Kick-off: heavy-lift drone propulsion unit, 63 inch

Small builders of spraying and freight multirotors buy motor, propeller and controller separately and lose weeks matching them. We will sell them one catalogue unit for the end of an arm: motor, propeller, speed controller, arm mounting and crash guard, tested together. Plan for 800 a year.

What it must do
- Hover with 37 kg of take-off mass per rotor, continuously. Give 740 N for short manoeuvres.
- Sweep a 63 inch (1,600 mm) disc, clockwise from above.
- Run from the aircraft's 24 to 28 lithium cells, 120 V at most. Full-throttle input is 13,620 W at 112 V.
- Obey throttle pulses of 1,050 to 1,950 microseconds and CAN, each on a three-way 2.54 mm servo plug.
- Carry its own lamp.

What it must fit
- The customer's carbon arm: 60 mm outside, 2 mm wall, with the aircraft's wiring inside. Its end may be drilled or slotted. We supply the last 445 mm.
- At most 230 mm high.
- For transport it stows along the arm, without tools or loose parts, in a strip 220 mm wide that ends no more than 130 mm beyond the rotor axis.
- At most 5.5 kg, including our length of arm.

Where it works
- Farmyards and fields, -20 to 50 C, in rain and spray. Electronics to IPX6; the motor must tolerate being wet.
- Arms get set down on the ground and knocked against vehicles. That must not damage the motor.

Cost and making
This is professional equipment at an upper-middle price. Reliability comes before cost, but dedicated tooling has to pay for itself at this volume. We are a precision machine shop with a small electronics and assembly bench. We cannot make carbon laminate, and we have few hands for fitting work, so adjustments on assembly should be few.

**Design reasoning**

### What 740 N costs in power

The disc has 2.01 m2. Ideal hover power is T^1.5 / sqrt(2 x 1.225 x 2.01): 3.1 kW at 363 N (37 kg) and 9.1 kW at 740 N. I assume a real propeller reaches 0.73 of ideal, so hover takes 4.3 kW at the shaft and 740 N takes 12.4 kW. The permitted 13,620 W, at about 85% through controller and motor, leaves 11.5 kW. That supports about 700 N. The power limit and the thrust target do not quite meet, and I carry that to the check.

With 24 inches of pitch I expect 1,730 rpm in hover and 2,370 rpm at full throttle. The torques are 4,260 W / 181 rad/s = 23.5 N m and 11,500 / 248 = 46.4 N m.

### A flat motor without gears

A 5:1 gear would let a small motor run at 11,850 rpm with 9.3 N m, but it adds gears, oil and seals to a machine that lives in spray. Direct drive needs a large gap radius. An inner rotor inside the same 168 mm, with the same depth of iron outside it, has its gap at about 64 mm radius. An outer rotor has it at 78 mm. Torque goes with radius squared times length, so the inner rotor needs 34 mm of stack against 23. I choose the outer rotor.

The stator is 156 mm across and 23.1 mm high, with 36 teeth facing 42 magnets across 0.6 mm. Peak torque is 46.4 / 0.078 = 595 N at the gap, or 53 kPa over its surface. That is for bursts; hover needs 27 kPa.

Speed constant: 24 cells at 3.5 V give 84 V. At 25 rpm/V the motor could not pass 2,100 rpm even unloaded. At 35 rpm/V it has 2,940 in hand. Seven turns a tooth, six coils in series and two paths give that constant. I estimate 160 A rms at peak and 81 A in hover. The hover current is 12 A/mm2 in each path's 3.4 mm2 of strands, so the copper needs moving air.

### Open to the air, and wet

At the same 85%, hover draws about 5,010 W and delivers 4,260 W, so 750 W becomes heat, most of it in the motor. A closed bell has about 0.05 m2 of surface. At 50 W/m2K and 100 K it sheds 250 W. The motor therefore stays open: 24 vents under the bell's roof, ribs that drive air, and holes in the stator carrier's dish and rim. Fused epoxy in the slots, varnished coils and sealed bearings are meant to deal with water; a soaked run must show it. Only the controller's housing is sealed.

### Stowing 1.6 metres of propeller

A one-piece propeller turned along the arm would stand 800 mm past the axis, against 130 allowed. Detachable blades are loose parts. So each blade folds about its own vertical pivot.

The blades are up to 91 mm wide in plan. Pivots 105 mm apart let them lie side by side with 14 mm between them. Folded, they are 196 mm wide.

Nothing locks the rotor, so the folded blades could still swing away from the arm. A red hook-and-loop strap, 25 x 830 mm, has its first turn glued round the arm. The other 640 mm reach over both blades, which takes about 525, and close under the arm. In flight they are wound round the arm, almost 80 mm below the blades.

The blades are bought carbon laminate, in pairs matched to 40 g mm. Moulded glass-filled nylon would suit our suppliers, but I estimate that its sections would twist off near 2,200 rpm, below full speed. For carbon the estimate is 5,700, still to be tested.

### Six kilonewtons on a pivot

A blade with its bush weighs 0.274 kg. With its centre of mass near 0.36 m it pulls 0.274 x 248^2 x 0.36 = 6.1 kN; I design for 6.5.

A plain M8 screw as pivot fails. The pull, spread over the 12 mm liner, bends it with 25 N m, which is 490 MPa in an 8 mm shank; stainless screws yield at about 450. A hardened 14 mm sleeve round the screw brings this to 104 MPa. The PTFE-lined bush sees 6,500 / (14 x 12) = 39 MPa from the pull.

Lift also tilts the root. The root has 0.2 mm of play between two acetal washers, so it leans on them and spares the liner. I estimate 92 MPa in the liner with this help, of 140 allowed. It depends on ground roots, gauged washers (0.03 mm each way) and sleeve seats held to 0.02.

At each pivot two disc springs press the washers with 720 N. At a friction of 0.2 that holds 2 x 720 x 0.014 x 0.2 = 4 N m: a light push on the blade, but enough to stop it flopping.

Hub and top plate are 7075, milled. Two 4 mm pins drive the hub, at 46.4 / 0.039 = 1.2 kN each.

### The path of the lift

Lift goes from hub to bell cover, to the shaft's head, down to a retainer under the lower bearing, and through that bearing into a shoulder of the carrier. The 740 N is about a ninth of a 6005's static rating of roughly 6.5 kN. The two 6005s stand 35 mm apart between centres, in the carrier's column. The 42CrMo4 shaft carries no drive torque, since magnets, flux ring, cover and hub are joined directly.

The carrier is 6061, with both bearing seats and the stator seat turned in one chucking. The play of the bonded stator and flux ring can still shift the 0.6 mm gap by 0.03 + 0.05 = 0.08 mm, which needs no fitting.

### Gripping the arm, guarding the motor

The mount is a sawn 6061 extrusion, 90 mm long. Milling it from solid would remove most of the block. It has a 60.05 mm socket with 88 mm of grip, three M5 pinch screws, a deck for the motor's four M6 and an anti-turn screw.

A thin hard shell would pass a knock straight to the carrier. The guard is bead foam instead. In front it is 28 mm thick, 20 at its groove and thinning to about 6 at the top edge. Sides of 28 mm would stand only 1 mm proud of the bell, and a hard knock could reach it. They are 42 mm thick and stand 15 mm proud. A buttress leads a push on the nose into the mount, and the foam stays 1 mm clear of the carrier's foot.

### Where the controller goes

The controller is 50.5 mm deep. Under the motor it would make the unit about 254 mm high, over the 230 limit. It sits beside the arm behind the guard, in the propeller's wash, on a clamp sawn from a second extrusion. Case and lid are milled 6061; a die-casting tool would not pay at 800 a year.

Thirty 150 V transistors form the bridge, five in parallel per switch. Conduction is 3 x 160^2 x 0.0044 / 5 = 68 W cold; I estimate 180 W hot with switching. They press on the finned wall through a 0.5 mm pad. A thermistor cuts power back if full throttle lasts, to 30.6 N m at the lowest. Cutting off 150 A in 1.5 microhenries of leads lifts the 600 microfarad link by 150 x sqrt(1.5/600) = 7.5 V, to 128 V; the weakest part bears 140.

Three 6.5 mm phase leads run through the guard's left bay and a rubber block into the stator. They plug in between guard and controller, in a gap of 29 mm that fingers can reach. Battery and signal leads enter the arm through a grommet between it and the controller. No wire crosses a moving joint. The lamp is on the case's rear end.

### Building and servicing it

Laminations are bonded, insulated, wound and varnished, then bonded to the carrier. The bearings go in. The bell comes down on a pilot screwed into the shaft, because the magnets pull hard before the bearings guide it. Motor, mount, guard and arm follow, then clamp, strap and controller, and the propeller last.

The guard's rear wall closes round the arm. To take the guard off, the motor is unplugged, the arm is drawn out of the mount, and four screws are undone from below. Motor, pinch and anti-turn screws are reached through its floor. Blades are replaced as a pair, and the hub is trimmed again with them.

### Check against the brief

- 37 kg hover: to be tested; the estimate is 1,730 to 1,740 rpm. That winding and bridge bear it continuously at 50 C isn't shown: the test must run until their temperatures settle.
- 740 N: missed by estimate, at about 700 N; to be tested. Question to the buyer: may full throttle draw 12.4 / 0.85 = 14.6 kW, which heats winding, bridge and leads more?
- 1,600 mm disc, clockwise: met, 2 x 800 mm, leading edges set for clockwise.
- 24 to 28 cells: speed margin calculated; full throttle on a low 24-cell pack to be tested.
- 13,620 W at 112 V (122 A): to be tested.
- Pulse and CAN inputs: plugs provided; function to be tested.
- Lamp: met, a 12 V lamp board behind its own lens.
- 60 mm arm, wiring inside: met, with holes and one slot in the tube, of which we supply 43 + 402 = 445 mm. The phase leads and the short entry run lie outside it.
- Height 230 mm: met, 203.
- Stowed 220 wide, 130 beyond the axis: met, 210 and 116, both set by the guard.
- No tools or loose parts: met for folding. Nothing locks the rotor, so whether the strap keeps the folded blades along the arm in transport is to be tested, and whether it stays wound in flight when it is wet and muddy.
- 5.5 kg: to be weighed; the estimate is 5.37, of which 5.09 for the pieces, with foam of 60 g/l, and 0.28 for leads, winding ends and capacitors.
- IPX6, wet motor, -20 to 50 C: to be tested.
- Knocks: to be tested from below, on the nose and at the sides, where the guard stands 105 - 90 = 15 mm proud of the bell. Open: the guard ends at 90 mm, and carrier dish and bell stand at 92 to 155, so a mirror or rack at that height strikes them bare. The guard needs a higher wall, with openings for the motor's air.
- Few adjustments: balancing the bell, trimming the hub and gauging the roots remain; their hours are to be worked out.
- Price and tooling: not costed; the unit price, and whether extrusion dies and moulds pay at 800 a year, must be known before release.

Weak spots, all still open: the pivots depend on tight heights. A thrown blade can kill, so each root's play is gauged on assembly: between upper washer and top plate a 0.05 mm leaf must enter, and a 0.35 mm leaf must not. The pivot design must still be pull-tested to twice the 6.5 kN it is designed for. The propeller can catch the strap if it is started with the strap over the blades or with its end loose; the strap is red so that this shows before take-off. Colour prevents neither, so a catch for the loose end and a start that stops when the rotor is held must be added. The 0.35 mm sheets run at 830 Hz at full speed; 0.2 mm would cut eddy loss to a third but needs 116 sheets instead of 66; the stator's heat in hover decides. The open motor takes in dust, and a dust run must set how often it is cleaned. Full throttle is limited by heat in bridge and leads. Lost lift can bring the aircraft down, so the cut-back stops at 1.3 x 23.5 = 30.6 N m and is announced over CAN. That leaves about 470 N, 0.3 g above hover, to steer and to halt a descent. Whether bridge and winding bear that level for long is to be tested.

### Blades and lift: still open

The model that follows does not reach 740 N within the permitted input, and its pivots are unproven. Both hold up its release: the first until the buyer answers on input power, the second until the pull test is passed.

design.py (build123d, millimetres) builds the pieces and their assembly, and ends with product, the parts list, where each made piece names the folder of its shop programs. Its other words: bodies: what moves as one, the first standing still; joins: how the copies of a body hold; joints: a tree, each at 0 in the pose drawn; holds_by: the pair that keeps a setting, or hand, or load; flexible: thin and springy; stops: copies that meet at the end of a range; cables: drawn only; order: each copy with the way it comes from, and how far; show: about six seconds of the product at work; stands: false if it is held, hung or bolted down; mounted: what a wall, door or bench holds; part_of: the larger machine; in_place: wound, tied or threaded where it sits; yearly: how many are made in a year; spec: the ratings, loads, sizes and flows of such a product; drives: what moves each axis; tools: tool points with their payload; tolerances: datums, sizes and fits that matter, by piece. Part 1 of 2:

FILE: design.py
"""Heavy-lift drone propulsion unit: 156 x 23 outer-rotor motor, 63 x 24 inch folding propeller, controller, mount and guard on a 60 mm arm."""
from functools import cache
from math import asin, atan2, cos, degrees, hypot, radians, sin, sqrt, tan

from build123d import *

# ---- Arm tube, along y
TUBE_D, TUBE_WALL = 60, 2
TUBE_Z, TUBE_END = 45, -402
SOCKET_D = TUBE_D + 0.05  # socket for the standard 60 mm arm tube
ENTRY_SLOT = (34, 12)  # for the leads
GROMMET_L, GROMMET_FLANGE, GROMMET_SQUEEZE = 6, 2, 0.6  # in that slot
STRAP_Y, STRAP_W, STRAP_T, STRAP_TURNS = -265, 25, 1.5, 4  # holds the folded blades; drawn as it is wound for flight

# ---- Mount, about the tube's axis
MOUNT_L, MOUNT_R = 90, 32.5
MOUNT_LIP, MOUNT_LIP_D = 2, 58  # the tube stops on it
MOUNT_WINDOW, MOUNT_WINDOW_Y = (26, 26), 21
DECK_Z, DECK_T, DECK_IN, DECK_OUT = 42, 5, 23, 50  # two wings that carry the motor
MOTOR_PCD, MOTOR_ANGLES, DRIVER_WAY = 100, (30, 150, 210, 330), 13
FEET_Z, FOOT_X, FOOT_Y = -26, 30, 14  # the guard is screwed to them
FOOT_W, FOOT_H, FOOT_TAP = 8, 14, 9
KEEL_Z, KEEL_W = -35, 12  # for the anti-turn screw
SLIT, PINCH_X, PINCH_YS = 2, 39.5, (-37, 0, 37)
LUG_OUT, LUG_LOW, LUG_HIGH = 45, -7, 10
SWELL_X, SWELL_R = 6, 29  # the band thickens toward the lugs

# ---- Foam guard, about the rotor axis, on the floor
GUARD_R, GUARD_H = 105, 90  # its sides stand 15 proud of the bell
GUARD_NOSE, GUARD_REAR = 11, -55  # the nose's centre and the rear face
GUARD_CHAMFER, GUARD_BAND = 21, 27  # the band is half the height of the upright side
GROOVE_DEPTH, GROOVE_MOUTH, GROOVE_ROOT = 8, 27, 12
GROOVE_END, GROOVE_FLARE = -46, 37
BAY_W, BAY_H, BAY_CORNER, BAY_DEPTH = 144, 48, 11, 45
INLET_Y, INLET_D, INLET_FLOOR = 28, 21, 75
WELL_R, WELL_NOSE, WELL_REAR, WELL_Z = 63, 25, -47, 27  # the mount lies in a cradle in the well's floor
CRADLE_OUT = 53  # under the pinch lugs it takes in the ways to the screws
BUTTRESS_X, BUTTRESS_TOP = (20, 45), 70  # leads a push on the nose into the mount
CARRIER_GAP = 1  # under and round the carrier's foot
KEY_WAY = 11  # in the floor, under each screw of the mount
BUSH_D, BUSH_BORE, BUSH_L = 7, 4.5, 7
BUSH_FLANGE, BUSH_FLANGE_T, BUSH_GRIP, BUSH_SQUEEZE = 15, 1.2, 0.3, 0.6
BUSH_Z = TUBE_Z + FEET_Z - BUSH_L  # the screws' heads lie 10 inside the foam

# ---- Stator carrier, from its foot
FOOT_Z = TUBE_Z + DECK_Z
COLUMN_D, COLUMN_H, SHOULDER_D = 53, 55, 42
SPIGOT_H, SPIGOT_PLAY = 3, 0.1
BEARING_ID, BEARING_OD, BEARING_W = 25, 47, 12  # 6005, sealed on both sides
LOWER_BEARING, BEARING_PRESS = 8, 0.035  # pressed against the shoulder, which takes the lift; tight up to 80 C, and bonded too
CLIP_GROOVE_D, CLIP_GROOVE_W, CLIP_T = 49.5, 1.85, 1.75  # DIN 472 for a 47 bore, under the lower bearing
UPPER_BEARING, BEARING_GLUE, WAVE_H = COLUMN_H - BEARING_W, 0.02, 2  # bonded where the wave spring sets it
SEAT_D, SEAT_WALL, LEDGE_D = 117, 2, 120  # for the stator
SEAT_Z, SEAT_TOP = 19, 36
KEY_D, KEY_L = 3, 12
SPOKES, SPOKE_W, SPOKE_BOSS, SPOKE_FILLET = 6, 3, 12, 5.5
MOTOR_TAP = 13
DISH_D, DISH_Z, DISH_T = 166, 5, 2
DISH_CHAMFER, DISH_SLOPE = 4, 3  # outside and inside
DISH_VENTS, DISH_HOLE_D, DISH_HOLE_R = 24, 14, 69.5
RIM_W, RIM_TOP, RIM_VENT_Z, RIM_VENT_H = 2, 14, 10, 2.5
BLOCK_Y, BLOCK_W, BLOCK_H = 69, 28, 8  # lead block
BLOCK_NECK, BLOCK_PITCH = (26, 11), 8

# ---- Stator, 36 slots and 42 poles
STATOR_D, STATOR_PLAY, TEETH = 156, 0.06, 36
SHEETS, SHEET_T = 66, 0.35
TOOTH_W, YOKE_R, SHOE_X, SLOT_MOUTH = 5, 61.5, 76, 3.2
STACK = SHEETS * SHEET_T
STACK_Z = FOOT_Z + SEAT_Z
COAT_T, COAT_RADII = 0.25, (60.3, 77.5)  # epoxy insulation in the slots and over the teeth's ends
# Each turn is a bundle of twelve 0.6 strands, 2.6 across, which passes the coated mouth; the copper fills 47% of a slot.
WIRE, WIRE_PITCH = (2, 1.7), 1.85
COIL_START, COIL_TURNS, COIL_TAIL = 62.7, 7, 7  # 42 turns in series give 35 rpm/V
COIL_R = TOOTH_W / 2 + COAT_T + 0.05 + WIRE[0] / 2
JUMPER_D, JUMPER_PITCH = 3, 3.3  # the bundle in its glass sleeve
POLES, AIR_GAP = 42, 0.6
MAGNET_W, MAGNET_T, MAGNET_L, MAGNET_PLAY = 10, 3, 23, 0.2

# ---- Flux ring, from its lower edge
RING_Z, RING_H, RING_WALL = 102, 35, 2.5
RING_ID = STATOR_D + 2 * (AIR_GAP + MAGNET_T)
RING_OD = RING_ID + 2 * RING_WALL
GROOVES, GROOVE_FIRST, GROOVE_PITCH, RING_GROOVE = 8, 3.5, 2.8, (1.2, 0.6)
RING_SCREWS, RING_SCREW_DROP, RING_HOLE = 8, 4.5, (2.7, 5.7)  # countersunk for ISO 10642 M2.5
PUTTY = (12, 2, 2.5)  # balances the bell, under the roof and under the magnets

# ---- Bell cover, from the flux ring's upper edge
COVER_Z = RING_Z + RING_H
ROOF_D, ROOF_FLAT_D = 180, 138
ROOF_UNDER, ROOF_EDGE, ROOF_TOP = 12, 14.5, 17
BOSS_D, BOSS_TOP = 68, 18
VANES, VANE_T, BAND_H = 24, 1.6, 1
VENT_CUTTER, VENT_PATHS = 16, (87, 75)
SKIRT_ID, SKIRT_OD, SKIRT_END = 155, RING_ID - 0.1, STACK_Z + MAGNET_L - COVER_Z
FINGER_L, FINGER_ID = 2, 157.4  # they space the magnets
RIBS, RIB_T, RIB_END, RIB_Z, RIB_FILLET = 8, 2, 59, 7, 5.5
POCKET_D, POCKET_Z, EAVES_Z = 140, 15.5, 13.5
LIP_D, LIP_Z, COLUMN_GAP = 58, 2, 0.7  # sheds water from the bearing column
NOSE_D, NOSE_Z = 31.5, FOOT_Z + COLUMN_H - COVER_Z  # bears on the upper inner ring

# ---- Shaft, from its lower end
SHAFT_Z = FOOT_Z + LOWER_BEARING + 0.8  # short of the bearing's face, so the retainer draws the stack tight
SHAFT_SEAT_D, SHAFT_PRESS, JOURNAL_PLAY = 26, 0.06, 0.01
SHAFT_HEAD_D, SHAFT_HEAD_H, SHAFT_HEAD_PLAY = 30, 3, 0.05
SHAFT_BORE, SHAFT_PLUG = 20, 16
SHAFT_NECK = COVER_Z + BOSS_TOP - SHAFT_Z
SHAFT_STEP = COVER_Z + NOSE_Z + 0.5 - SHAFT_Z
SPACER_OD, SPACER_ID, SPACER_LEAD_IN = 30, BEARING_ID + 0.2, 0.8
SPACER_RIM_D, SPACER_RIM_T = SHOULDER_D - 1, 2  # centres it in the column until the shaft comes
SPACER_L = UPPER_BEARING - LOWER_BEARING - BEARING_W
RETAINER_D, RETAINER_T = 31, 6
RETAINER_OUTLINE = [(9, 0), (RETAINER_D / 2 - 3, 0), (RETAINER_D / 2, 3), (RETAINER_D / 2, RETAINER_T),
                    (4.25, RETAINER_T), (4.25, 4.75)]  # countersunk for ISO 10642 M8

# ---- Hub, from its underside
HUB_Z = COVER_Z + BOSS_TOP
PIVOT_X, HUB_W, HUB_ENDS = 52.5, 42, 110
BAR_T, HUB_BLOCK_L = 10.5, 48
ROOT_T, ROOT_R = 14, 22
FRICTION_T, FRICTION_D, ROOT_PLAY = 1, 38, 0.2  # lift tilts the root on to both washers, which spare the liner its moment
ROOT_STRAY, SEAT_STRAY = 0.03, 0.02  # each way: of root and washers, and of the sleeve and the faces that set their gap
HUB_H = BAR_T + ROOT_T + 2 * FRICTION_T + ROOT_PLAY
DISC_OD, DISC_ID, DISC_T, DISC_H = 28, 14.2, 0.8, 1.1  # DIN 2093 C 28, 1.8 high when free, two in series: 720 N, so a blade folds at 4 N m
DISC_SEAT_D, DISC_SEAT_DEPTH = DISC_OD + 1, 2 * DISC_H - ROOT_PLAY
HUB_SCREWS = (32, 24)  # four M6 on a 40 mm circle
HUB_SCREW_SEAT, HUB_CBORE, HUB_BORE = 9.5, 11, 24
DOWEL_X, DOWEL_D, DOWEL_L, DOWEL_DEPTH = 19.5, 4, 12, 7  # two drive the hub
ARM_POCKET, ARM_POCKET_X, ARM_POCKET_DEPTH = (17, 32), 33, 6
TRIM_X, TRIM_D, TRIM_L, TRIM_TAP = 67, 6, 5, 6.6  # set screws in the underside, held by thread locker, each worth up to 45 g mm
PLATE_T, LEDGE_T, PLATE_CHAMFER = 12, 4.5, 6
SPINE_W, SPINE_L, SPINE_SLOT = 19, 84, (68, 9, 8)
SCALLOP_D, SCALLOP_ANGLE = 17, 52
SLEEVE_D, SLEEVE_BORE, SLEEVE_PLAY = 14, 8.2, 0.03  # it also centres the disc springs
SLEEVE_IN_HUB, SLEEVE_IN_PLATE, SEAT_LEAD_IN = 2.5, 6, 0.4
SLEEVE_L = SLEEVE_IN_HUB + HUB_H - BAR_T + SLEEVE_IN_PLATE  # the pivot screw clamps through it
SLEEVE_RIM = (SLEEVE_D + SLEEVE_BORE) / 4  # the mean radius of its ends
LINER_D, LINER_L = 16, 12  # ISO 3547 bush, which takes the blade's pull
ROOT_BUSH_D, ROOT_BUSH_L, ROOT_BUSH_GLUE = 19, ROOT_T - 0.4, 0.2
BLADE_Z = HUB_Z + BAR_T + FRICTION_T + ROOT_T / 2
FOLD, LAND_W = 110, 7  # the shank meets a land on the hub's block

# ---- Blade, from its pivot: radius, leading edge y z, trailing edge y z, thickness, how boxy the section is
BLADE = [(PIVOT_X, -21, 0, 21, 0, 13.2, 1), (82, -22, 0, 22, 0, 13.2, 1), (102, -25, 1.5, 27, -3, 13.6, 0.8), (125, -31, 6, 36, -8.5, 14, 0.45),
         (150, -36.5, 10, 45, -12, 13.5, 0.15), (180, -39.5, 13, 50, -13.5, 12.5, 0), (220, -41, 15.5, 50, -12, 11, 0), (280, -41, 18.5, 47, -8, 9.5, 0),
         (360, -41, 20, 42, -2, 8, 0), (450, -41, 21, 36, 4, 6.5, 0), (550, -40.5, 21.5, 29, 9, 5.3, 0), (620, -38.5, 21.5, 25, 11.5, 4.6, 0),
         (700, -32.5, 20, 21.5, 12.5, 3.8, 0), (750, -25, 18, 20, 12, 3.1, 0), (800, -9, 14, 20, 10.5, 2.2, 0)]
AEROFOIL = [(0, 0), (0, 0.5), (0.04, 0.85), (0.14, 1.1), (0.27, 1.17), (0.42, 1.05), (0.56, 0.9), (0.7, 0.68), (0.82, 0.42), (0.92, 0.2), (1, 0)]
SHANK = [(0, 0), (0, 0.75), (0, 1.1), (0, 1.03), (0.1, 1), (0.5, 0.97), (0.9, 1), (1, 1.03), (1, 1.1), (1, 0.7), (1, 0.12)]
CAMBER, TRAILING_EDGE = 0.03, 0.8  # the pair lifts 33 kg at 1,640 rpm and 72 kg at 2,370

# ---- Controller case: x from its front end toward the aircraft, y up, z from the gasket face out to the fins
CONTROLLER = Plane(origin=(-53, -84, TUBE_Z), x_dir=(0, -1, 0), z_dir=(-1, 0, 0))
CASE_L, CASE_W, CASE_SLAB, CASE_CORNER = 117, 57, 15, 3
FINS, FIN_FIRST, FIN_PITCH, FIN_T = 11, 4, 5.2, 1.8
FIN_ROOT, FIN_TIP, FIN_DIP, FIN_DIP_W = 20, 32, 26, 30
HUMP_X, HUMP_TOP, HUMP_CHAMFER, PANEL = 64, 39.5, 6, (34, 34, 0.4)
NOTCHES, NOTCH_W, NOTCH_PITCH, NOTCH_DEPTH = 5, 5, 8, 7
ROOM_X, ROOM_W, ROOM_FLOOR, ROOM_CORNER = (6, 110), 45, 14, 3.5
WELL_X, WELL_W, WELL_CORNER = (66, ROOM_X[1]), 44, 5.5  # for the capacitors
LID_TAP, BOARD_TAP, LENS_TAP, LAMP_TAP, KEEPER_TAP = 6, 4.8, 5.6, 4.4, 5.8  # depths of thread
SEAL_D, SEAL_L, SEAL_SQUEEZE = 9, 4, 0.7
SEAL_STOP_D, SEAL_LEAD_IN = 7, 0.5  # each seal lies against a shoulder

# ---- Boards, in the case's frame
POWER_X, LOGIC_X, BOARD_W, BOARD_GAP = (6.5, 109.5), (6.5, 65.5), 44, 8
POWER_T, LOGIC_T, LAMP_T = 2.4, 1.6, 1.6
FET_SIZE, FET_XS, FETS_A_ROW, FET_PITCH = (6, 5, 1), (18, 26.4, 34, 42.4, 52.6, 61), 5, 5.8
PAD_T, PAD_SQUEEZE = 0.5, 0.1
POWER_TOP = ROOM_FLOOR - (PAD_T - PAD_SQUEEZE) - FET_SIZE[2]
LOGIC_Z = POWER_TOP - POWER_T - BOARD_GAP - LOGIC_T
BOARD_SCREWS = [(x, y) for x in (10, 62) for y in (-18.7, 18.7)]
CAN_X, CAN_PITCH, CAN_H = 71.7, 10.6, 20  # four by four capacitors, 10 across
CAN_PAD_T, CAN_PAD_SQUEEZE = 2, 0.5
WELL_FLOOR = POWER_TOP + CAN_H + CAN_PAD_T - CAN_PAD_SQUEEZE
CAPACITORS = [(CAN_X + column * CAN_PITCH, (k - 1.5) * CAN_PITCH) for column in range(4) for k in range(4)]
FETS = [(x, (k - (FETS_A_ROW - 1) / 2) * FET_PITCH) for x in FET_XS for k in range(FETS_A_ROW)]
BRIDGE_XS = [(a + b) / 2 for a, b in zip(FET_XS[::2], FET_XS[1::2])]
STRIP_X, STRIP_Y, STRIP_PITCH, STRIP_PINS = 16, 19.3, 2, 21  # the pin strip between the boards, from its first pin
STRIP_RELIEF = (4.2, 1.5)  # in the case's floor, over its soldered ends
THROTTLE_Y, THROTTLE_PITCH = -9, 1.25  # JST GH socket at the logic board's rear edge
LAMP, LAMP_SCREWS = (22, 32), 25
LAMP_HOLE, LAMP_HOLE_D, LAMP_WIRE_PITCH = (8, 7), 6, 2

# ---- Phase contacts, from the case's front face: sockets on the power board, and plugs that come through the wall
BULLET_D, BULLET_PIN, BULLET_PLUG, BULLET_COLLAR = 7.5, (6, 9), 10, (8.8, 1.2)
BULLET_X, BULLET_SOCKET, BULLET_FOOT = 7, 12, (3.5, 5)
PHASE_YS, PHASE_Z = (12, 0, -12), POWER_TOP - POWER_T - BULLET_D / 2
KEEPER, KEEPER_T, KEEPER_W = (20, 50), 3, 12  # an angle that holds the three plugs in; its ear fits the case's underside only
KEEPER_HOLE, KEEPER_SCREW_X = BULLET_D + 0.2, 4.2

# ---- Controller lid, in the case's frame
GASKET_T, GASKET_GAP, FLANGE_T = 1, 0.8, 3
LID_RIM, LID_RECESS = 1, 1.4  # the rim seats on the case, and leaves the gasket its gap
DOME_X, DOME_W, DOME_Z, DOME_CORNER = (6, 111), 38, -11, 5
SEAL_FLOOR = -5
LID_POCKETS = [(ROOM_X, ROOM_W, -GASKET_GAP - LID_RECESS), ((9, 58), 34, DOME_Z + 1.6), ((49, 106), 34, SEAL_FLOOR)]  # from and to, width, floor
LID_CORNER = 4.5
LID_SCREWS = [(x, y) for x in (9, 42, 75, 108) for y in (-25.6, 25.6)]
ENTRY_XS = [CAN_X + (k - 0.5) * CAN_PITCH for k in range(3)]  # signal, minus, plus
EAR_XS, EAR_Z, EAR_TAP = (66, 96), -7.4, 8.5

# ---- Lens, on the case's rear end
LENS_Z, LENS_WALL = 14.5, 1.6
LENS_BASE, LENS_DOME = (29, 41, 5), (17, 27, 12)
LENS_EARS, LENS_EAR_D, LENS_EAR_T = 47, 7.5, 3
LENS_TAB, LENS_TAB_W = 19, 7  # on the side toward the tube
LENS_BOSS_D = 5.4  # under each ear; it seats on the case, and leaves the gasket its gap

# ---- Controller clamp, about the tube's axis
CLAMP_Y, CLAMP_L, CLAMP_R, CLAMP_BANDS = -149.5, 75, 32.5, (-31, 31)
CLAMP_WINDOW, CLAMP_WINDOW_X, CLAMP_EYE, CLAMP_CROWN = (11, 41), 19, 7, (10, 34)
LEG_T, LEG_END, LEG_GAP = 3, -48.8, DOME_W + 0.1
CLAMP_LUG, CLAMP_DROP, CLAMP_SCREW_Z = (-5, 8), 42, -37.5  # pinch lugs underneath

# ---- Leads, where they leave the tube
LEAD_D, THIN_D = 6.5, 1  # 8 AWG in silicone, and 26 AWG in FEP, which JST GH contacts take
BARE_L, BARE_D = 4, 4
LEAD_X, LEAD_Z, LEAD_PITCH, LEAD_END = -16, 46, 7, -446
LEAD_BEND = 21
PLUG = (14, 8, 2.8)
PLUGS = [((-17, -481, LEAD_Z), -90), ((-26, -457, LEAD_Z), -165)]  # where each lies, and its heading


def polar(r, angle):
    return r * cos(radians(angle)), r * sin(radians(angle))


def turned(outline):
    """A solid of revolution about z from (radius, z) corners, for the open BuildPart."""
    with BuildSketch(Plane.XZ, mode=Mode.PRIVATE) as half:
        Polygon(*outline, align=None)
    return Solid.revolve(half.sketch.face(), 360, Axis.Z)


def bore(at, way, d, depth):
    """A cutter for a hole from a point, along a direction."""
    return Solid.make_cylinder(d / 2, depth, Plane(origin=at, z_dir=way))


def tapped(at, way, d, pitch, depth):
    """A cutter for a blind thread, with the tap drill's run-on and point."""
    core, floor = (d - pitch) / 2, depth + 2 * pitch
    return Plane(origin=at, z_dir=way) * turned([(0, 0), (d / 2, 0), (d / 2, depth), (core, depth), (core, floor), (0, floor + core * tan(radians(20)))])


def recess(at, way, d, depth, lead_in):
    """A cutter for a flat-bottomed seat with a chamfered mouth."""
    return Plane(origin=at, z_dir=way) * turned([(0, 0), (d / 2 + lead_in, 0), (d / 2, lead_in), (d / 2, depth), (0, depth)])


def ring(od, bore_d, height):
    with BuildPart() as part:
        with BuildSketch():
            Circle(od / 2)
            Circle(bore_d / 2, mode=Mode.SUBTRACT)
        extrude(amount=height)
    return part.part


# ================================================================ Propeller
def blade_rows(radii):
    """Rows of BLADE at other radii, on curves that never overshoot the given ones."""
    rates = [[(v - u) / (b[0] - a[0]) for u, v in zip(a, b)] for a, b in zip(BLADE, BLADE[1:])]
    slopes = [rates[0], *([2 * p * q / (p + q) if p * q > 0 else 0 for p, q in zip(a, b)] for a, b in zip(rates, rates[1:])), rates[-1]]
    rows = []
    for r in radii:
        k = max(i for i in range(len(BLADE) - 1) if BLADE[i][0] <= r)
        h = BLADE[k + 1][0] - BLADE[k][0]
        t = (r - BLADE[k][0]) / h
        rows.append([(1 + 2 * t) * (1 - t) ** 2 * a + t * (1 - t) ** 2 * h * p + t * t * (3 - 2 * t) * b + t * t * (t - 1) * h * q
                     for a, b, p, q in zip(BLADE[k], BLADE[k + 1], slopes[k], slopes[k + 1])])
    return rows


def mean_line(row, s):
    """The point of a section's mean line at the fraction s of its chord."""
    r, y0, z0, y1, z1, _, boxy = row
    return Vector(r - PIVOT_X, y0 + s * (y1 - y0), z0 + s * (z1 - z0) + 4 * CAMBER * (1 - boxy) * (y1 - y0) * s * (1 - s))


def blade_section(row):
    """Back and face of one section, with a blunt trailing edge."""
    thick, boxy = row[5:]
    poles = [(a + boxy * (c - a), b + boxy * (d - b)) for (a, b), (c, d) in zip(AEROFOIL, SHANK)]
    back, face = ([mean_line(row, s) + Vector(0, 0, side * (f * thick + (1 - f) * s * TRAILING_EDGE) / 2) for s, f in poles] for side in (1, -1))
    return Wire([Edge.make_bezier(*back), Edge.make_line(back[-1], face[-1]), Edge.make_bezier(*face[::-1])])


def make_blade():
    """A flat root boss and the twisted aerofoil. Root and shank are solid laminate; the foam core further out is not drawn"""
    lean, root, tip, steps = ROOT_T / 2 * tan(radians(2)), BLADE[0][0], BLADE[-1][0], 44
    rows = blade_rows([root + (tip - root) * k / steps for k in range(steps)] + [tip])
    with BuildPart() as blade:
        add(Solid.make_loft([blade_section(row) for row in rows]))
        add(turned([(0, -ROOT_T / 2), (ROOT_R - lean, -ROOT_T / 2), (ROOT_R, 0), (ROOT_R - lean, ROOT_T / 2), (0, ROOT_T / 2)]))
        Cylinder((ROOT_BUSH_D + ROOT_BUSH_GLUE) / 2, 2 * ROOT_T, mode=Mode.SUBTRACT)
    return blade.part


def make_root_bush():
    with BuildPart() as bush:
        add(ring(ROOT_BUSH_D, LINER_D, ROOT_BUSH_L))
        chamfer(bush.edges().filter_by(GeomType.CIRCLE), 0.3)
    return bush.part


def make_pivot_sleeve():
    with BuildPart() as sleeve:
        add(ring(SLEEVE_D - SLEEVE_PLAY, SLEEVE_BORE, SLEEVE_L))
        chamfer(sleeve.edges().filter_by(GeomType.CIRCLE).group_by(SortBy.RADIUS)[-1], 0.4)
    return sleeve.part


def make_friction_washer():
    return ring(FRICTION_D, SLEEVE_D + 0.3, FRICTION_T)


def hub_outline():
    with BuildSketch(mode=Mode.PRIVATE) as outline:
        SlotCenterToCenter(HUB_ENDS, HUB_W)
    return outline.sketch


PIVOTS, DOWELS, TRIMS = ([(x, 0), (-x, 0)] for x in (PIVOT_X, DOWEL_X, TRIM_X))
HUB_HOLES = [(i * HUB_SCREWS[0] / 2, j * HUB_SCREWS[1] / 2) for i in (1, -1) for j in (1, -1)]


def arm_pockets():
    with BuildSketch(mode=Mode.PRIVATE) as pockets:
        with GridLocations(2 * ARM_POCKET_X, 0, 2, 1):
            RectangleRounded(*ARM_POCKET, 4.5)
    return pockets.sketch


def block_end(beyond=0):
    """The corners of the block's right end, with a land for each way that the blade folds; the lands may run on beyond its sides."""
    x, y = HUB_BLOCK_L / 2, HUB_W / 2 - LAND_W
    half = [(x, y), (x - (LAND_W + beyond) * tan(radians(FOLD - 90)), HUB_W / 2 + beyond)]
    return [(u, -v) for u, v in half[::-1]] + half


def make_hub():
    with BuildPart() as hub:
        extrude(hub_outline(), amount=BAR_T)
        with BuildSketch():
            Polygon(*block_end(), *[(-x, -y) for x, y in block_end()], align=None)
        extrude(amount=HUB_H)
        extrude(arm_pockets(), amount=ARM_POCKET_DEPTH, mode=Mode.SUBTRACT)
        add(recess((0, 0, 0), (0, 0, 1), SHAFT_HEAD_D, SHAFT_HEAD_H + 0.5, SEAT_LEAD_IN), mode=Mode.SUBTRACT)  # centres on the shaft's head
        add(bore((0, 0, 0), (0, 0, 1), HUB_BORE, HUB_H), mode=Mode.SUBTRACT)
        with Locations(*[(x, y, HUB_H) for x, y in HUB_HOLES]):
            CounterBoreHole(3.3, HUB_CBORE / 2, HUB_H - HUB_SCREW_SEAT)
        add([bore((x, y, 0), (0, 0, 1), DOWEL_D + 0.1, DOWEL_L - DOWEL_DEPTH + 1) for x, y in DOWELS], mode=Mode.SUBTRACT)
        for x, y in PIVOTS:
            add([bore((x, y, 0), (0, 0, 1), 8, BAR_T), recess((x, y, BAR_T), (0, 0, -1), SLEEVE_D, SLEEVE_IN_HUB, SEAT_LEAD_IN)], mode=Mode.SUBTRACT)
        add([tapped((x, y, 0), (0, 0, 1), TRIM_D, 1, TRIM_TAP) for x, y in TRIMS], mode=Mode.SUBTRACT)
    return hub.part


SCALLOPS = [(i * (HUB_ENDS / 2 + polar(HUB_W / 2, SCALLOP_ANGLE)[0]), j * polar(HUB_W / 2, SCALLOP_ANGLE)[1]) for i in (1, -1) for j in (1, -1)]


def plate_steps():
    with BuildSketch(Plane.XY.offset(LEDGE_T), mode=Mode.PRIVATE) as steps:
        with GridLocations(0, SPINE_W + HUB_W, 1, 2):
            RectangleRounded(SPINE_L, HUB_W, 4.5)
        with Locations(*SCALLOPS):
            Circle(SCALLOP_D / 2)
    return steps.sketch


def make_hub_plate():
    with BuildPart() as plate:
        extrude(hub_outline(), amount=PLATE_T)
        chamfer(plate.edges().group_by(Axis.Z)[-1], PLATE_CHAMFER)
        extrude(plate_steps(), amount=PLATE_T, mode=Mode.SUBTRACT)
        with BuildSketch(Plane.XY.offset(PLATE_T)):
            SlotOverall(*SPINE_SLOT[:2])
        extrude(amount=-SPINE_SLOT[2], mode=Mode.SUBTRACT)
        add([bore((x, y, 0), (0, 0, 1), HUB_CBORE, PLATE_T) for x, y in HUB_HOLES], mode=Mode.SUBTRACT)
        for x, y in PIVOTS:
            add(bore((x, y, 0), (0, 0, 1), 8.5, PLATE_T), mode=Mode.SUBTRACT)
            for d, mouth, floor in ((DISC_SEAT_D, 0, DISC_SEAT_DEPTH), (SLEEVE_D, DISC_SEAT_DEPTH, SLEEVE_IN_PLATE)):
                add(recess((x, y, mouth), (0, 0, 1), d, floor - mouth, SEAT_LEAD_IN), mode=Mode.SUBTRACT)
    return plate.part


# ================================================================ Rotor
RING_SCREW_ANGLES = [k * 360 / RING_SCREWS for k in range(RING_SCREWS)]
COVER_OUTSIDE = [(SKIRT_OD / 2 - 0.4, SKIRT_END - FINGER_L), (SKIRT_OD / 2, SKIRT_END - FINGER_L + 0.6), (SKIRT_OD / 2, 0), (RING_OD / 2, 0),
                 (RING_OD / 2, BAND_H), (ROOF_D / 2 - 2.5, ROOF_UNDER), (ROOF_D / 2, ROOF_UNDER), (ROOF_D / 2, ROOF_EDGE), (ROOF_FLAT_D / 2, ROOF_TOP),
                 (BOSS_D / 2 + 1, ROOF_TOP), (BOSS_D / 2, BOSS_TOP)]
COVER_SKIRT = [(SKIRT_ID / 2, SKIRT_END + 1.5), (FINGER_ID / 2, SKIRT_END + 1.5), (FINGER_ID / 2, SKIRT_END - FINGER_L)]


def vent_sweep(count, path_r):
    """Half the angle through which the vent cutter's centre swings between two vanes."""
    return 180 / count - degrees(asin((VENT_CUTTER + VANE_T) / 2 / path_r))


def vents(count, paths):
    """A ring of vents, as a T-slot cutter leaves them between the vanes."""
    with BuildSketch(mode=Mode.PRIVATE) as vent:
        for r in paths:
            SlotArc(Edge.make_circle(r, start_angle=-vent_sweep(count, r), end_angle=vent_sweep(count, r)), VENT_CUTTER)
    with BuildSketch(mode=Mode.PRIVATE) as pattern:
        with PolarLocations(0, count, 180 / count):
            add(vent.sketch)
    return pattern.sketch


def rounded_room(sketch, radius):
    """A pocket's outline with the corners that a cutter leaves."""
    with BuildSketch(mode=Mode.PRIVATE) as room:
        add(sketch)
        offset(amount=-radius)
        offset(amount=radius)
    return room.sketch


def make_bell_cover():
    with BuildPart() as cover:
        add(turned([*COVER_OUTSIDE, (SHAFT_SEAT_D / 2 + 0.5, BOSS_TOP), (SHAFT_SEAT_D / 2, BOSS_TOP - 0.5), (SHAFT_SEAT_D / 2, NOSE_Z), (NOSE_D / 2, NOSE_Z),
                    (NOSE_D / 2, NOSE_Z + 1), (COLUMN_D / 2 + COLUMN_GAP, NOSE_Z + 1), (COLUMN_D / 2 + COLUMN_GAP, LIP_Z), (LIP_D / 2, LIP_Z), (LIP_D / 2, POCKET_Z),
                    (POCKET_D / 2, POCKET_Z), (POCKET_D / 2, EAVES_Z), (SKIRT_ID / 2, EAVES_Z), *COVER_SKIRT]))
        extrude(fan_ribs(), amount=POCKET_Z - RIB_Z)
        extrude(Plane.XY.offset(BAND_H) * vents(VANES, VENT_PATHS), amount=ROOF_UNDER - BAND_H, dir=(0, 0, 1), mode=Mode.SUBTRACT)
        with BuildSketch(Plane.XY.offset(SKIRT_END)):  # a notch locates each magnet
            with PolarLocations(RING_ID / 2, POLES):
                Rectangle(10, MAGNET_W + MAGNET_PLAY)
        extrude(amount=-FINGER_L, mode=Mode.SUBTRACT)
        add([bore((x, y, BOSS_TOP), (0, 0, -1), 6, BOSS_TOP - NOSE_Z) for x, y in HUB_HOLES], mode=Mode.SUBTRACT)
        reamed = turned([(0, 0), (DOWEL_D / 2, 0), (DOWEL_D / 2, -DOWEL_DEPTH), (0, -DOWEL_DEPTH - DOWEL_D / 2 * tan(radians(31)))])
        add([Pos(x, y, BOSS_TOP) * reamed for x, y in DOWELS], mode=Mode.SUBTRACT)
        add([bore((*polar(SKIRT_ID / 2 - 1, a), -RING_SCREW_DROP), (*polar(1, a), 0), 2.5, 8) for a in RING_SCREW_ANGLES], mode=Mode.SUBTRACT)
    return cover.part


def fan_ribs():
    """The ribs under the roof, which also drive the cooling air."""
    with BuildSketch(Plane.XY.offset(RIB_Z), mode=Mode.PRIVATE) as ribs:
        Circle(LIP_D / 2)
        with PolarLocations(RIB_END / 2, RIBS):
            SlotOverall(RIB_END, RIB_T)
        fillet([v for v in ribs.vertices() if abs(hypot(v.X, v.Y) - LIP_D / 2) < 0.01], RIB_FILLET)
        Circle(LIP_D / 2 - 1, mode=Mode.SUBTRACT)
    return ribs.sketch


def make_flux_ring():
    with BuildPart() as flux:
        add(ring(RING_OD, RING_ID, RING_H))
        chamfer(flux.edges().filter_by(GeomType.CIRCLE), 0.3)
        with BuildSketch(Plane.XZ):
            with Locations(*[(RING_OD / 2, GROOVE_FIRST + k * GROOVE_PITCH) for k in range(GROOVES)]):
                Rectangle(2 * RING_GROOVE[1], RING_GROOVE[0])
        revolve(axis=Axis.Z, mode=Mode.SUBTRACT)
        with Locations(*[Plane(origin=(*polar(RING_OD / 2, a), RING_H - RING_SCREW_DROP), z_dir=(*polar(1, a), 0)) for a in RING_SCREW_ANGLES]):
            CounterSinkHole(RING_HOLE[0] / 2, RING_HOLE[1] / 2, 2 * RING_WALL, 90)
    return flux.part


def ring_lining(width, thickness, height):
    """A piece that is bonded inside the flux ring, on +x."""
    with BuildPart() as lining:
        with BuildSketch():
            Circle(RING_ID / 2 - 0.03)
            Circle(RING_ID / 2 - thickness, mode=Mode.SUBTRACT)
            Rectangle(RING_ID, width, align=(Align.MIN, Align.CENTER), mode=Mode.INTERSECT)
        extrude(amount=height)
    return lining.part


def make_magnet():
    return ring_lining(MAGNET_W, MAGNET_T, MAGNET_L)


def shaft_outline(stock=0.0):
    """From the lower end up, with grinding stock on the three diameters that fit."""
    journal, seat, head, top = (BEARING_ID - JOURNAL_PLAY) / 2 + stock, (SHAFT_SEAT_D + SHAFT_PRESS) / 2 + stock, (SHAFT_HEAD_D - SHAFT_HEAD_PLAY) / 2 + stock, SHAFT_NECK + SHAFT_HEAD_H
    return [(journal - 0.6 - stock, 0), (journal, 0.6 + stock), (journal, SHAFT_STEP), (seat, SHAFT_STEP + 1), (seat, SHAFT_NECK), (head, SHAFT_NECK),
            (head, top - 0.5 - stock), (head - 0.5 - stock, top)]


def make_shaft():
    with BuildPart() as shaft:
        add(turned([*shaft_outline(), (SHAFT_BORE / 2, SHAFT_NECK + SHAFT_HEAD_H), (SHAFT_BORE / 2, SHAFT_PLUG), (4, SHAFT_PLUG - 6 * tan(radians(20))), (4, 0)]))
    return shaft.part


def make_bearing_spacer():
    with BuildPart() as spacer:
        add(ring(SPACER_OD, SPACER_ID, SPACER_L))
        chamfer(spacer.edges().filter_by(GeomType.CIRCLE).group_by(SortBy.RADIUS)[0], SPACER_LEAD_IN)
        with Locations((0, 0, (SPACER_L - SPACER_RIM_T) / 2)):
            add(ring(SPACER_RIM_D, SPACER_OD, SPACER_RIM_T))
    return spacer.part


def make_shaft_retainer():
    with BuildPart() as retainer:
        add(turned(RETAINER_OUTLINE))
    return retainer.part


# ================================================================ Stator
def slot_corners():
    """One slot of the lamination, between the tooth on +x and the next, from its mouth round to its mouth."""
    half, flank = 180 / TEETH, TOOTH_W / 2
    across = Vector(*polar(1, half + 90))
    mouth = [Vector(*polar(r, half)) - across * SLOT_MOUTH / 2 for r in (STATOR_D / 2 + 0.6, STATOR_D / 2 - 1.1)]
    side = [*mouth, Vector(SHOE_X, flank + 2), Vector(SHOE_X, flank), Vector(sqrt(YOKE_R ** 2 - flank ** 2), flank)]
    return [(p.X, p.Y) for p in side + [p - across * 2 * p.dot(across) for p in side[::-1]]]


def make_lamination():
    with BuildPart() as sheet:
        with BuildSketch():
            Circle(STATOR_D / 2)
            Circle((SEAT_D + STATOR_PLAY) / 2, mode=Mode.SUBTRACT)
            with PolarLocations(0, TEETH):
                Polygon(*slot_corners()[::-1], align=None, mode=Mode.SUBTRACT)
            with Locations((0, SEAT_D / 2)):
                Circle((KEY_D + STATOR_PLAY) / 2, mode=Mode.SUBTRACT)
        extrude(amount=SHEET_T)
    return sheet.part


def coated_teeth(coat):
    """The band of the stack that is insulated, with its slots narrowed by the coat."""
    with BuildSketch(mode=Mode.PRIVATE) as slot:
        Polygon(*slot_corners()[::-1], align=None)
        if coat:
            offset(amount=-coat, kind=Kind.INTERSECTION)
    with BuildSketch(mode=Mode.PRIVATE) as teeth:
        Circle(COAT_RADII[1])
        Circle(COAT_RADII[0], mode=Mode.SUBTRACT)
        with PolarLocations(0, TEETH):
            add(slot.sketch, mode=Mode.SUBTRACT)
    return teeth.sketch


def make_slot_insulation():
    with BuildPart() as insulation:
        extrude(Plane.XY.offset(-COAT_T) * coated_teeth(COAT_T), amount=STACK + 2 * COAT_T, dir=(0, 0, 1))
        extrude(coated_teeth(0), amount=STACK, dir=(0, 0, 1), mode=Mode.SUBTRACT)
    return insulation.part


def make_coil():
    """Seven turns of the bundle of 200 C enamelled strands round the tooth that lies on +x, with both tails below."""
    last = 2 * COIL_TURNS - 1
    with BuildPart() as coil:
        parts = []
        for k in range(last + 1):
            x, side = COIL_START + k * WIRE_PITCH / 2, (-1) ** k
            tail = COIL_TAIL * (k in (0, last))
            parts.append(Pos(x, side * COIL_R, -tail / 2) * Box(WIRE[1], WIRE[0], STACK + tail, mode=Mode.PRIVATE))
            if k < last:
                arcs = [Edge.make_spline([Vector(x - WIRE[1] / 2 + WIRE_PITCH * a / 360, side * r * cos(radians(a)), side * (STACK / 2 + r * sin(radians(a))))
                                          for a in range(0, 181, 30)]) for r in (COIL_R - WIRE[0] / 2, COIL_R + WIRE[0] / 2)]
                parts.append(Solid.extrude(Face.make_surface_from_curves(*arcs), (WIRE[1], 0, 0)))
        add(parts)
    return coil.part


CARRIER_OUTSIDE = [(COLUMN_D / 2 - 0.5, -SPIGOT_H), ((COLUMN_D - SPIGOT_PLAY) / 2, 0.5 - SPIGOT_H), ((COLUMN_D - SPIGOT_PLAY) / 2, 0), (SEAT_D / 2, 0), (SEAT_D / 2, DISH_Z),
                   (DISH_D / 2 - DISH_CHAMFER, DISH_Z), (DISH_D / 2, DISH_Z + DISH_CHAMFER), (DISH_D / 2, RIM_TOP)]
CARRIER_STEPS = [(LEDGE_D / 2, SEAT_Z), (SEAT_D / 2, SEAT_Z), (SEAT_D / 2, SEAT_TOP - 0.5), (SEAT_D / 2 - 0.5, SEAT_TOP), (COLUMN_D / 2, SEAT_TOP), (COLUMN_D / 2, COLUMN_H)]
MOTOR_HOLES = [polar(MOTOR_PCD / 2, a) for a in MOTOR_ANGLES]
DISH_HOLES = [polar(DISH_HOLE_R, a) for k in range(DISH_VENTS) if abs((a := k * 360 / DISH_VENTS) - 90) > 20]  # the lead block takes the front


def spoke_window():
    """The opening between the two spokes beside +x."""
    with BuildSketch(mode=Mode.PRIVATE) as window:
        Circle(SEAT_D / 2 - SEAT_WALL)
        Polygon((0, 0), polar(SEAT_D, -180 / SPOKES), polar(SEAT_D, 180 / SPOKES), align=None, mode=Mode.INTERSECT)
        Circle(COLUMN_D / 2 + 0.5, mode=Mode.SUBTRACT)
        with PolarLocations(0, SPOKES, 180 / SPOKES):
            Rectangle(SEAT_D, SPOKE_W, mode=Mode.SUBTRACT)
        with PolarLocations(MOTOR_PCD / 2, SPOKES, 180 / SPOKES):
            Circle(SPOKE_BOSS / 2, mode=Mode.SUBTRACT)
    return rounded_room(window.sketch.faces().sort_by(SortBy.AREA)[-1], SPOKE_FILLET)


def make_stator_carrier():
    seat, tight, shoulder = (BEARING_OD + BEARING_GLUE) / 2, (BEARING_OD - BEARING_PRESS) / 2, SHOULDER_D / 2
    rim, floor = DISH_D / 2 - RIM_W, DISH_Z + DISH_T
    with BuildPart() as carrier:
        add(turned([*CARRIER_OUTSIDE, (rim, RIM_TOP), (rim, floor + DISH_SLOPE), (rim - DISH_SLOPE, floor), (LEDGE_D / 2, floor), *CARRIER_STEPS, (seat + 0.5, COLUMN_H), (seat, COLUMN_H - 0.5),
                    (seat, UPPER_BEARING - WAVE_H), (shoulder, UPPER_BEARING - WAVE_H), (shoulder, LOWER_BEARING + BEARING_W), (tight, LOWER_BEARING + BEARING_W),
                    (tight, 1), (seat + 0.5, 0), (seat + 0.5, -SPIGOT_H)]))
        add(bore((0, 0, LOWER_BEARING), (0, 0, -1), CLIP_GROOVE_D, CLIP_GROOVE_W), mode=Mode.SUBTRACT)
        with BuildSketch():
            with PolarLocations(0, SPOKES):
                add(spoke_window())
        extrude(amount=SEAT_TOP, mode=Mode.SUBTRACT)
        with BuildSketch():  # air comes in through the dish and its rim
            with Locations(*DISH_HOLES):
                Circle(DISH_HOLE_D / 2)
            with Locations((0, BLOCK_Y)):
                SlotOverall(*BLOCK_NECK)
        extrude(amount=floor, mode=Mode.SUBTRACT)
        extrude(Plane.XY.offset(RIM_VENT_Z) * vents(DISH_VENTS, VENT_PATHS[:1]), amount=RIM_VENT_H, dir=(0, 0, 1), mode=Mode.SUBTRACT)
        add([tapped((x, y, 0), (0, 0, 1), 6, 1, MOTOR_TAP) for x, y in MOTOR_HOLES], mode=Mode.SUBTRACT)
        add(bore((0, SEAT_D / 2, SEAT_TOP - KEY_L), (0, 0, 1), KEY_D + STATOR_PLAY, KEY_L), mode=Mode.SUBTRACT)
    return carrier.part


BLOCK_HOLES = [(k * BLOCK_PITCH, 0) for k in (-1, 0, 1)]


def make_lead_block():
    """Guides the phase leads through the carrier's dish; its top face lies under the dish."""
    with BuildPart() as block:
        with BuildSketch(Plane.YZ):
            Polygon((-8, -BLOCK_H), (13, -BLOCK_H), (13, 1 - BLOCK_H), (9, 0), (-7.5, 0), align=None)
        extrude(amount=BLOCK_W / 2, both=True)
        with BuildSketch():
            SlotOverall(BLOCK_NECK[0] - 0.1, BLOCK_NECK[1] - 0.1)
        extrude(amount=DISH_T)
        with Locations(*BLOCK_HOLES):
            Cylinder(LEAD_D / 2, 4 * BLOCK_H, mode=Mode.SUBTRACT)
    return block.part


# ================================================================ Mount and guard
GUARD_SCREWS = [(i * FOOT_X, j * FOOT_Y) for i in (1, -1) for j in (1, -1)]


def mount_profile():
    """The extruded section: socket, two wings for the motor, pinch lugs, feet and keel."""
    with BuildSketch(mode=Mode.PRIVATE) as profile:
        Circle(MOUNT_R)
        Polygon((22, 22), (30, DECK_Z - DECK_T), (DECK_OUT, DECK_Z - DECK_T), (DECK_OUT, DECK_Z), (DECK_IN, DECK_Z), (DECK_IN, DECK_Z - DECK_T), (17, 26), align=None)
        with Locations((FOOT_X, FEET_Z)):
            Rectangle(FOOT_W, FOOT_H, align=(Align.CENTER, Align.MIN))
        mirror(about=Plane.YZ)
        with Locations((0, KEEL_Z)):
            Rectangle(KEEL_W, 4, align=(Align.CENTER, Align.MIN))
        with Locations((SWELL_X, 0)):
            Circle(SWELL_R)
        with Locations((0, LUG_LOW)):
            Rectangle(LUG_OUT, LUG_HIGH - LUG_LOW, align=Align.MIN)
        Circle(MOUNT_LIP_D / 2, mode=Mode.SUBTRACT)
    return profile.sketch


def mount_windows():
    with BuildSketch(mode=Mode.PRIVATE) as windows:
        with GridLocations(0, 2 * MOUNT_WINDOW_Y, 1, 2):
            RectangleRounded(*MOUNT_WINDOW, 6)
    return windows.sketch


def make_mount():
    with BuildPart() as mount:
        extrude(Plane.XZ * mount_profile(), amount=MOUNT_L / 2, both=True)
        rear, r = -MOUNT_L / 2, SOCKET_D / 2
        add(Plane(origin=(0, rear, 0), z_dir=(0, 1, 0)) * turned([(0, 0), (r + 0.6, 0), (r, 0.6), (r, MOUNT_L - MOUNT_LIP), (0, MOUNT_L - MOUNT_LIP)]), mode=Mode.SUBTRACT)
        Box(LUG_OUT + 1, MOUNT_L, SLIT, align=(Align.MIN, Align.CENTER, Align.CENTER), mode=Mode.SUBTRACT)
        add(bore((0, 0, DECK_Z), (0, 0, -1), COLUMN_D, SPIGOT_H + 0.5), mode=Mode.SUBTRACT)  # pilot for the carrier
        extrude(mount_windows(), amount=DECK_Z, mode=Mode.SUBTRACT)
        for x, y in MOTOR_HOLES:
            add(bore((x, y, DECK_Z), (0, 0, -1), 6.6, DECK_T), mode=Mode.SUBTRACT)
            if x > 0:
                add(bore((x, y, LUG_LOW), (0, 0, 1), DRIVER_WAY, LUG_HIGH - LUG_LOW), mode=Mode.SUBTRACT)
        for y in PINCH_YS:
            add([bore((PINCH_X, y, 0), (0, 0, -1), 5.5, -LUG_LOW), bore((PINCH_X, y, 0), (0, 0, 1), 5, LUG_HIGH)], mode=Mode.SUBTRACT)
        add([tapped((x, y, FEET_Z), (0, 0, 1), 4, 0.7, FOOT_TAP) for x, y in GUARD_SCREWS], mode=Mode.SUBTRACT)
        add(bore((0, 0, KEEL_Z), (0, 0, 1), 5, 10), mode=Mode.SUBTRACT)  # anti-turn screw
    return mount.part


def groove_section(y, depth, mouth, root):
    """The side groove's cutter at one place along the guard's right side."""
    corners = [(GUARD_R - depth, -root / 2), (GUARD_R, -mouth / 2), (GUARD_R + 2, -mouth / 2 - 1), (GUARD_R + 2, mouth / 2 + 1), (GUARD_R, mouth / 2), (GUARD_R - depth, root / 2)]
    return Face(Wire.make_polygon([(x, y, GUARD_H / 2 + z) for x, z in corners]))


@cache
def guard_form():
    """The guard's outside: a chamfered block with a round nose and a groove that fades toward the rear."""
    with BuildPart() as form:
        with BuildSketch(Plane.XZ.offset(-GUARD_NOSE)) as half:
            Polygon((0, 0), (GUARD_R - GUARD_CHAMFER, 0), (GUARD_R, GUARD_H / 2 - GUARD_BAND), (GUARD_R, GUARD_H / 2 + GUARD_BAND), (GUARD_R - GUARD_CHAMFER, GUARD_H), (0, GUARD_H), align=None)
            fillet(half.vertices().filter_by(lambda v: v.X > 1), 4)
        side = extrude(amount=GUARD_NOSE - GUARD_REAR)
        mirror(side, about=Plane.YZ)
        nose = Axis((0, GUARD_NOSE, 0), (0, 0, 1))
        revolve(half.sketch, nose, 180)
        fillet(form.faces().sort_by(Axis.Y)[0].edges(), 2)
        deep = groove_section(GUARD_NOSE, GROOVE_DEPTH, GROOVE_MOUTH, GROOVE_ROOT)
        fading = Solid.make_loft([deep.outer_wire(), groove_section(GROOVE_END, 0.3, GROOVE_FLARE, GROOVE_FLARE - 1).outer_wire()], ruled=True)
        add([Solid.revolve(deep, 180, nose), fading, fading.mirror(Plane.YZ)], mode=Mode.SUBTRACT)
    return form.part


def guard_well():
    """The well, the cradle that takes the mount's feet, belly and keel, and the four air inlets."""
    with BuildPart(mode=Mode.PRIVATE) as well:
        with BuildSketch(Plane.XY.offset(WELL_Z)) as plan:
            with Locations((0, WELL_NOSE)):
                Circle(WELL_R)
                Rectangle(2 * WELL_R, WELL_NOSE - WELL_REAR, align=(Align.CENTER, Align.MAX))
            fillet(plan.vertices().group_by(Axis.Y)[0], 6)
        extrude(amount=GUARD_H)
        with Locations((BUTTRESS_X[0], MOUNT_L / 2, 0)):
            Box(BUTTRESS_X[1] - BUTTRESS_X[0], WELL_R, BUTTRESS_TOP, align=Align.MIN, mode=Mode.SUBTRACT)
        with BuildSketch(Plane.XZ):
            with Locations((0, TUBE_Z)):
                Circle(MOUNT_R)
            for left, right, z in ((-FOOT_X - FOOT_W / 2, CRADLE_OUT, FEET_Z), (-KEEL_W / 2, KEEL_W / 2, KEEL_Z)):
                with Locations((left, TUBE_Z + z)):
                    Rectangle(right - left, -z, align=Align.MIN)
        extrude(amount=MOUNT_L / 2, both=True)
        add(bore((0, 0, FOOT_Z - CARRIER_GAP), (0, 0, 1), SEAT_D + 2 * CARRIER_GAP, WELL_Z))
        with BuildSketch(Plane.YZ):
            with Locations(*[(y, INLET_FLOOR + INLET_D) for y in (-INLET_Y, INLET_Y)]):
                SlotOverall(2 * INLET_D, INLET_D, rotation=90)
        extrude(amount=GUARD_R, both=True)
    return well.part


def guard_bay():
    """The opening in the rear face: the tube's hole, with a bay for leads and air on each side."""
    with BuildPart(mode=Mode.PRIVATE) as bay:
        with BuildSketch(Plane.XZ.offset(-GUARD_REAR)) as mouth:
            with Locations((0, TUBE_Z)):
                Rectangle(BAY_W, BAY_H)
            chamfer(mouth.vertices(), BAY_CORNER)
            fillet(mouth.vertices(), 4)
            with Locations((0, TUBE_Z)):
                Circle(TUBE_D / 2 + 0.5)
        extrude(amount=-BAY_DEPTH)
    return bay.part


def guard_holes():
    """In the floor: seats for four bushes, and ways to the motor, pinch and anti-turn screws, which also drain it"""
    seat, hole = BUSH_Z + BUSH_FLANGE_T - BUSH_SQUEEZE, (BUSH_D - BUSH_GRIP) / 2
    stepped = turned([(0, 0), (BUSH_FLANGE / 2 + 0.5, 0), (BUSH_FLANGE / 2 + 0.5, seat), (hole, seat), (hole, WELL_Z), (0, WELL_Z)])
    with BuildSketch(mode=Mode.PRIVATE) as ways:
        with Locations((0, 0), (PINCH_X, 0), *(at for at in MOTOR_HOLES if at[0] < 0)):
            Circle(KEY_WAY / 2)
        for motor, y in ((MOTOR_HOLES[0], PINCH_YS[-1]), (MOTOR_HOLES[-1], PINCH_YS[0])):  # neighbours share a slot
            SlotArc(Edge.make_line(motor, (PINCH_X, y)), KEY_WAY)
    return [Pos(x, y) * stepped for x, y in GUARD_SCREWS] + [Solid.extrude(face, (0, 0, WELL_Z)) for face in ways.faces()]


def make_guard():
    with BuildPart() as guard:
        add(guard_form())
        for room in (guard_well(), guard_bay(), guard_holes()):
            add(room, mode=Mode.SUBTRACT)
    return guard.part


def make_guard_bush():
    with BuildPart() as bush:
        add(turned([(BUSH_BORE / 2, 0), (BUSH_FLANGE / 2, 0), (BUSH_FLANGE / 2, BUSH_FLANGE_T), (BUSH_D / 2, BUSH_FLANGE_T), (BUSH_D / 2, BUSH_L - 0.3), (BUSH_D / 2 - 0.3, BUSH_L), (BUSH_BORE / 2, BUSH_L)]))
    return bush.part


ENTRY_Y = CONTROLLER.origin.Y - ENTRY_XS[1]
GROMMET_HOLES = [(x - ENTRY_XS[1], 0) for x in ENTRY_XS]


def entry_slot(origin_y):
    """The leads' way into the tube, on a piece whose origin lies at that y"""
    with BuildSketch(Plane.YZ, mode=Mode.PRIVATE) as slot:
        with Locations((ENTRY_Y - origin_y, 0)):
            SlotOverall(*ENTRY_SLOT)
    return slot.sketch


def make_entry_grommet():
    """Its slot squeezes it on to the leads, and its flange takes their pull"""
    with BuildPart() as grommet:
        with BuildSketch():
            SlotOverall(*(size + 2 * GROMMET_FLANGE for size in ENTRY_SLOT))
        extrude(amount=-GROMMET_FLANGE)
        with BuildSketch():
            SlotOverall(*(size + GROMMET_SQUEEZE for size in ENTRY_SLOT))
        extrude(amount=GROMMET_L)
        chamfer(grommet.edges().group_by(Axis.Z)[-1], 0.8)
        with Locations(*GROMMET_HOLES):
            Cylinder(LEAD_D / 2, 4 * GROMMET_L, mode=Mode.SUBTRACT)
    return grommet.part

def make_arm_tube():
    with BuildPart() as tube:
        with BuildSketch(Plane.XZ.offset(MOUNT_LIP - MOUNT_L / 2)):
            Circle(TUBE_D / 2)
            Circle(TUBE_D / 2 - TUBE_WALL, mode=Mode.SUBTRACT)
        extrude(amount=MOUNT_L / 2 - MOUNT_LIP - TUBE_END)
        extrude(entry_slot(0), amount=-TUBE_D, mode=Mode.SUBTRACT)
        add([bore((0, 0, 0), (0, 0, -1), 5.1, TUBE_D), *(bore((0, CLAMP_Y + y, 0), (0, 0, 1), 4.2, TUBE_D) for y in CLAMP_BANDS)], mode=Mode.SUBTRACT)
    return tube.part


# ================================================================ Controller
EAR_X = CONTROLLER.origin.X - EAR_Z
EAR_YS = [CONTROLLER.origin.Y - x - CLAMP_Y for x in EAR_XS]
CLAMP_EYES = [(side * CLAMP_WINDOW_X, y) for side in (1, -1) for y in CLAMP_BANDS]


def clamp_profile(bore_d):
    """The extruded section: band, a low rib on top, pinch lugs below, and two legs that take the controller's lid between them."""
    with BuildSketch(mode=Mode.PRIVATE) as profile:
        Circle(CLAMP_R)
        with Locations((sum(CLAMP_LUG) / 2, -CLAMP_DROP / 2)):
            RectangleRounded(CLAMP_LUG[1] - CLAMP_LUG[0], CLAMP_DROP, 2)
        Rectangle(CLAMP_CROWN[0], CLAMP_CROWN[1], align=(Align.CENTER, Align.MIN))
        with Locations(*[(LEG_END, side * (LEG_GAP + LEG_T) / 2) for side in (1, -1)]):
            Rectangle(-LEG_END, LEG_T, align=(Align.MIN, Align.CENTER))
        Circle(bore_d / 2, mode=Mode.SUBTRACT)
    return profile.sketch


def clamp_windows():
    with BuildSketch(mode=Mode.PRIVATE) as windows:
        with GridLocations(CLAMP_WINDOW_X, 0, 3, 1):
            RectangleRounded(*CLAMP_WINDOW, 4.5)
    return windows.sketch


def make_controller_clamp():
    with BuildPart() as clamp:
        extrude(Plane.XZ * clamp_profile(SOCKET_D), amount=CLAMP_L / 2, both=True)
        add(Plane.XZ.offset(-CLAMP_L / 2) * turned([(0, 0), (SOCKET_D / 2 + 0.3, 0), (SOCKET_D / 2 - 0.2, 0.5), (0, 0.5)]), mode=Mode.SUBTRACT)
        Box(SLIT, CLAMP_L, CLAMP_DROP, align=(Align.CENTER, Align.CENTER, Align.MAX), mode=Mode.SUBTRACT)
        extrude(clamp_windows(), amount=CLAMP_DROP, mode=Mode.SUBTRACT)
        add([bore((x, y, 0), (0, 0, 1), CLAMP_EYE, CLAMP_R) for x, y in CLAMP_EYES], mode=Mode.SUBTRACT)
        extrude(entry_slot(CLAMP_Y), amount=LEG_END, mode=Mode.SUBTRACT)
        for y in CLAMP_BANDS:
            add([bore((0, y, CLAMP_SCREW_Z), (-1, 0, 0), 4.5, -CLAMP_LUG[0]), bore((0, y, CLAMP_SCREW_Z), (1, 0, 0), 4, CLAMP_LUG[1])], mode=Mode.SUBTRACT)
            add(bore((0, y, 0), (0, 0, 1), 4, CLAMP_CROWN[1]), mode=Mode.SUBTRACT)
        add([bore((EAR_X, y, -CLAMP_R), (0, 0, 1), 3.4, 2 * CLAMP_R) for y in EAR_YS], mode=Mode.SUBTRACT)
    return clamp.part


def oblong(xs, width, radius):
    """A rounded rectangle between two x, about the controller's middle."""
    with BuildSketch(mode=Mode.PRIVATE) as shape:
        with Locations((sum(xs) / 2, 0)):
            RectangleRounded(xs[1] - xs[0], width, radius)
    return shape.sketch


def fin_profile():
    """A fin, seen along the case, as y and z."""
    w, dip = CASE_W / 2, FIN_TIP - FIN_DIP
    with BuildSketch(mode=Mode.PRIVATE) as fin:
        right = [(w, CASE_SLAB - 1), (w, CASE_SLAB + 6), (w - 4, FIN_TIP), (FIN_DIP_W / 2, FIN_TIP), (FIN_DIP_W / 2 - dip, FIN_DIP)]
        Polygon(*right, *[(-y, z) for y, z in right[::-1]], align=None)
        fillet(fin.vertices().filter_by(lambda v: abs(v.Y - FIN_DIP) < 0.01), 8.5)
    return fin.sketch


def root_profile():
    """The heat spreader between the fins."""
    w, rise = CASE_W / 2, FIN_ROOT - CASE_SLAB
    with BuildSketch(mode=Mode.PRIVATE) as root:
        Polygon((w, CASE_SLAB), (w - rise, FIN_ROOT), (rise - w, FIN_ROOT), (-w, CASE_SLAB), align=None)
    return root.sketch


def case_room():
    """The room inside, less the four pads that the power board is screwed to."""
    with BuildSketch(mode=Mode.PRIVATE) as room:
        add(oblong(ROOM_X, ROOM_W, ROOM_CORNER))
        with Locations(*[(x, y + 3 * y / abs(y)) for x, y in BOARD_SCREWS]):
            SlotCenterToCenter(6, 5.6, rotation=90, mode=Mode.SUBTRACT)
    return rounded_room(room.sketch, ROOM_CORNER - 0.2)


def strip_relief():
    length = (STRIP_PINS - 1) * STRIP_PITCH
    with BuildSketch(Plane.XY.offset(ROOM_FLOOR), mode=Mode.PRIVATE) as relief:
        with Locations((STRIP_X + length / 2, STRIP_Y)):
            SlotCenterToCenter(length, STRIP_RELIEF[0])
    return relief.sketch


FIN_XS = [FIN_FIRST + k * FIN_PITCH for k in range(FINS)]
HUMP_MID = (HUMP_X + CASE_L - HUMP_CHAMFER) / 2
NOTCH_XS = [HUMP_MID + (k - (NOTCHES - 1) / 2) * NOTCH_PITCH for k in range(NOTCHES)]
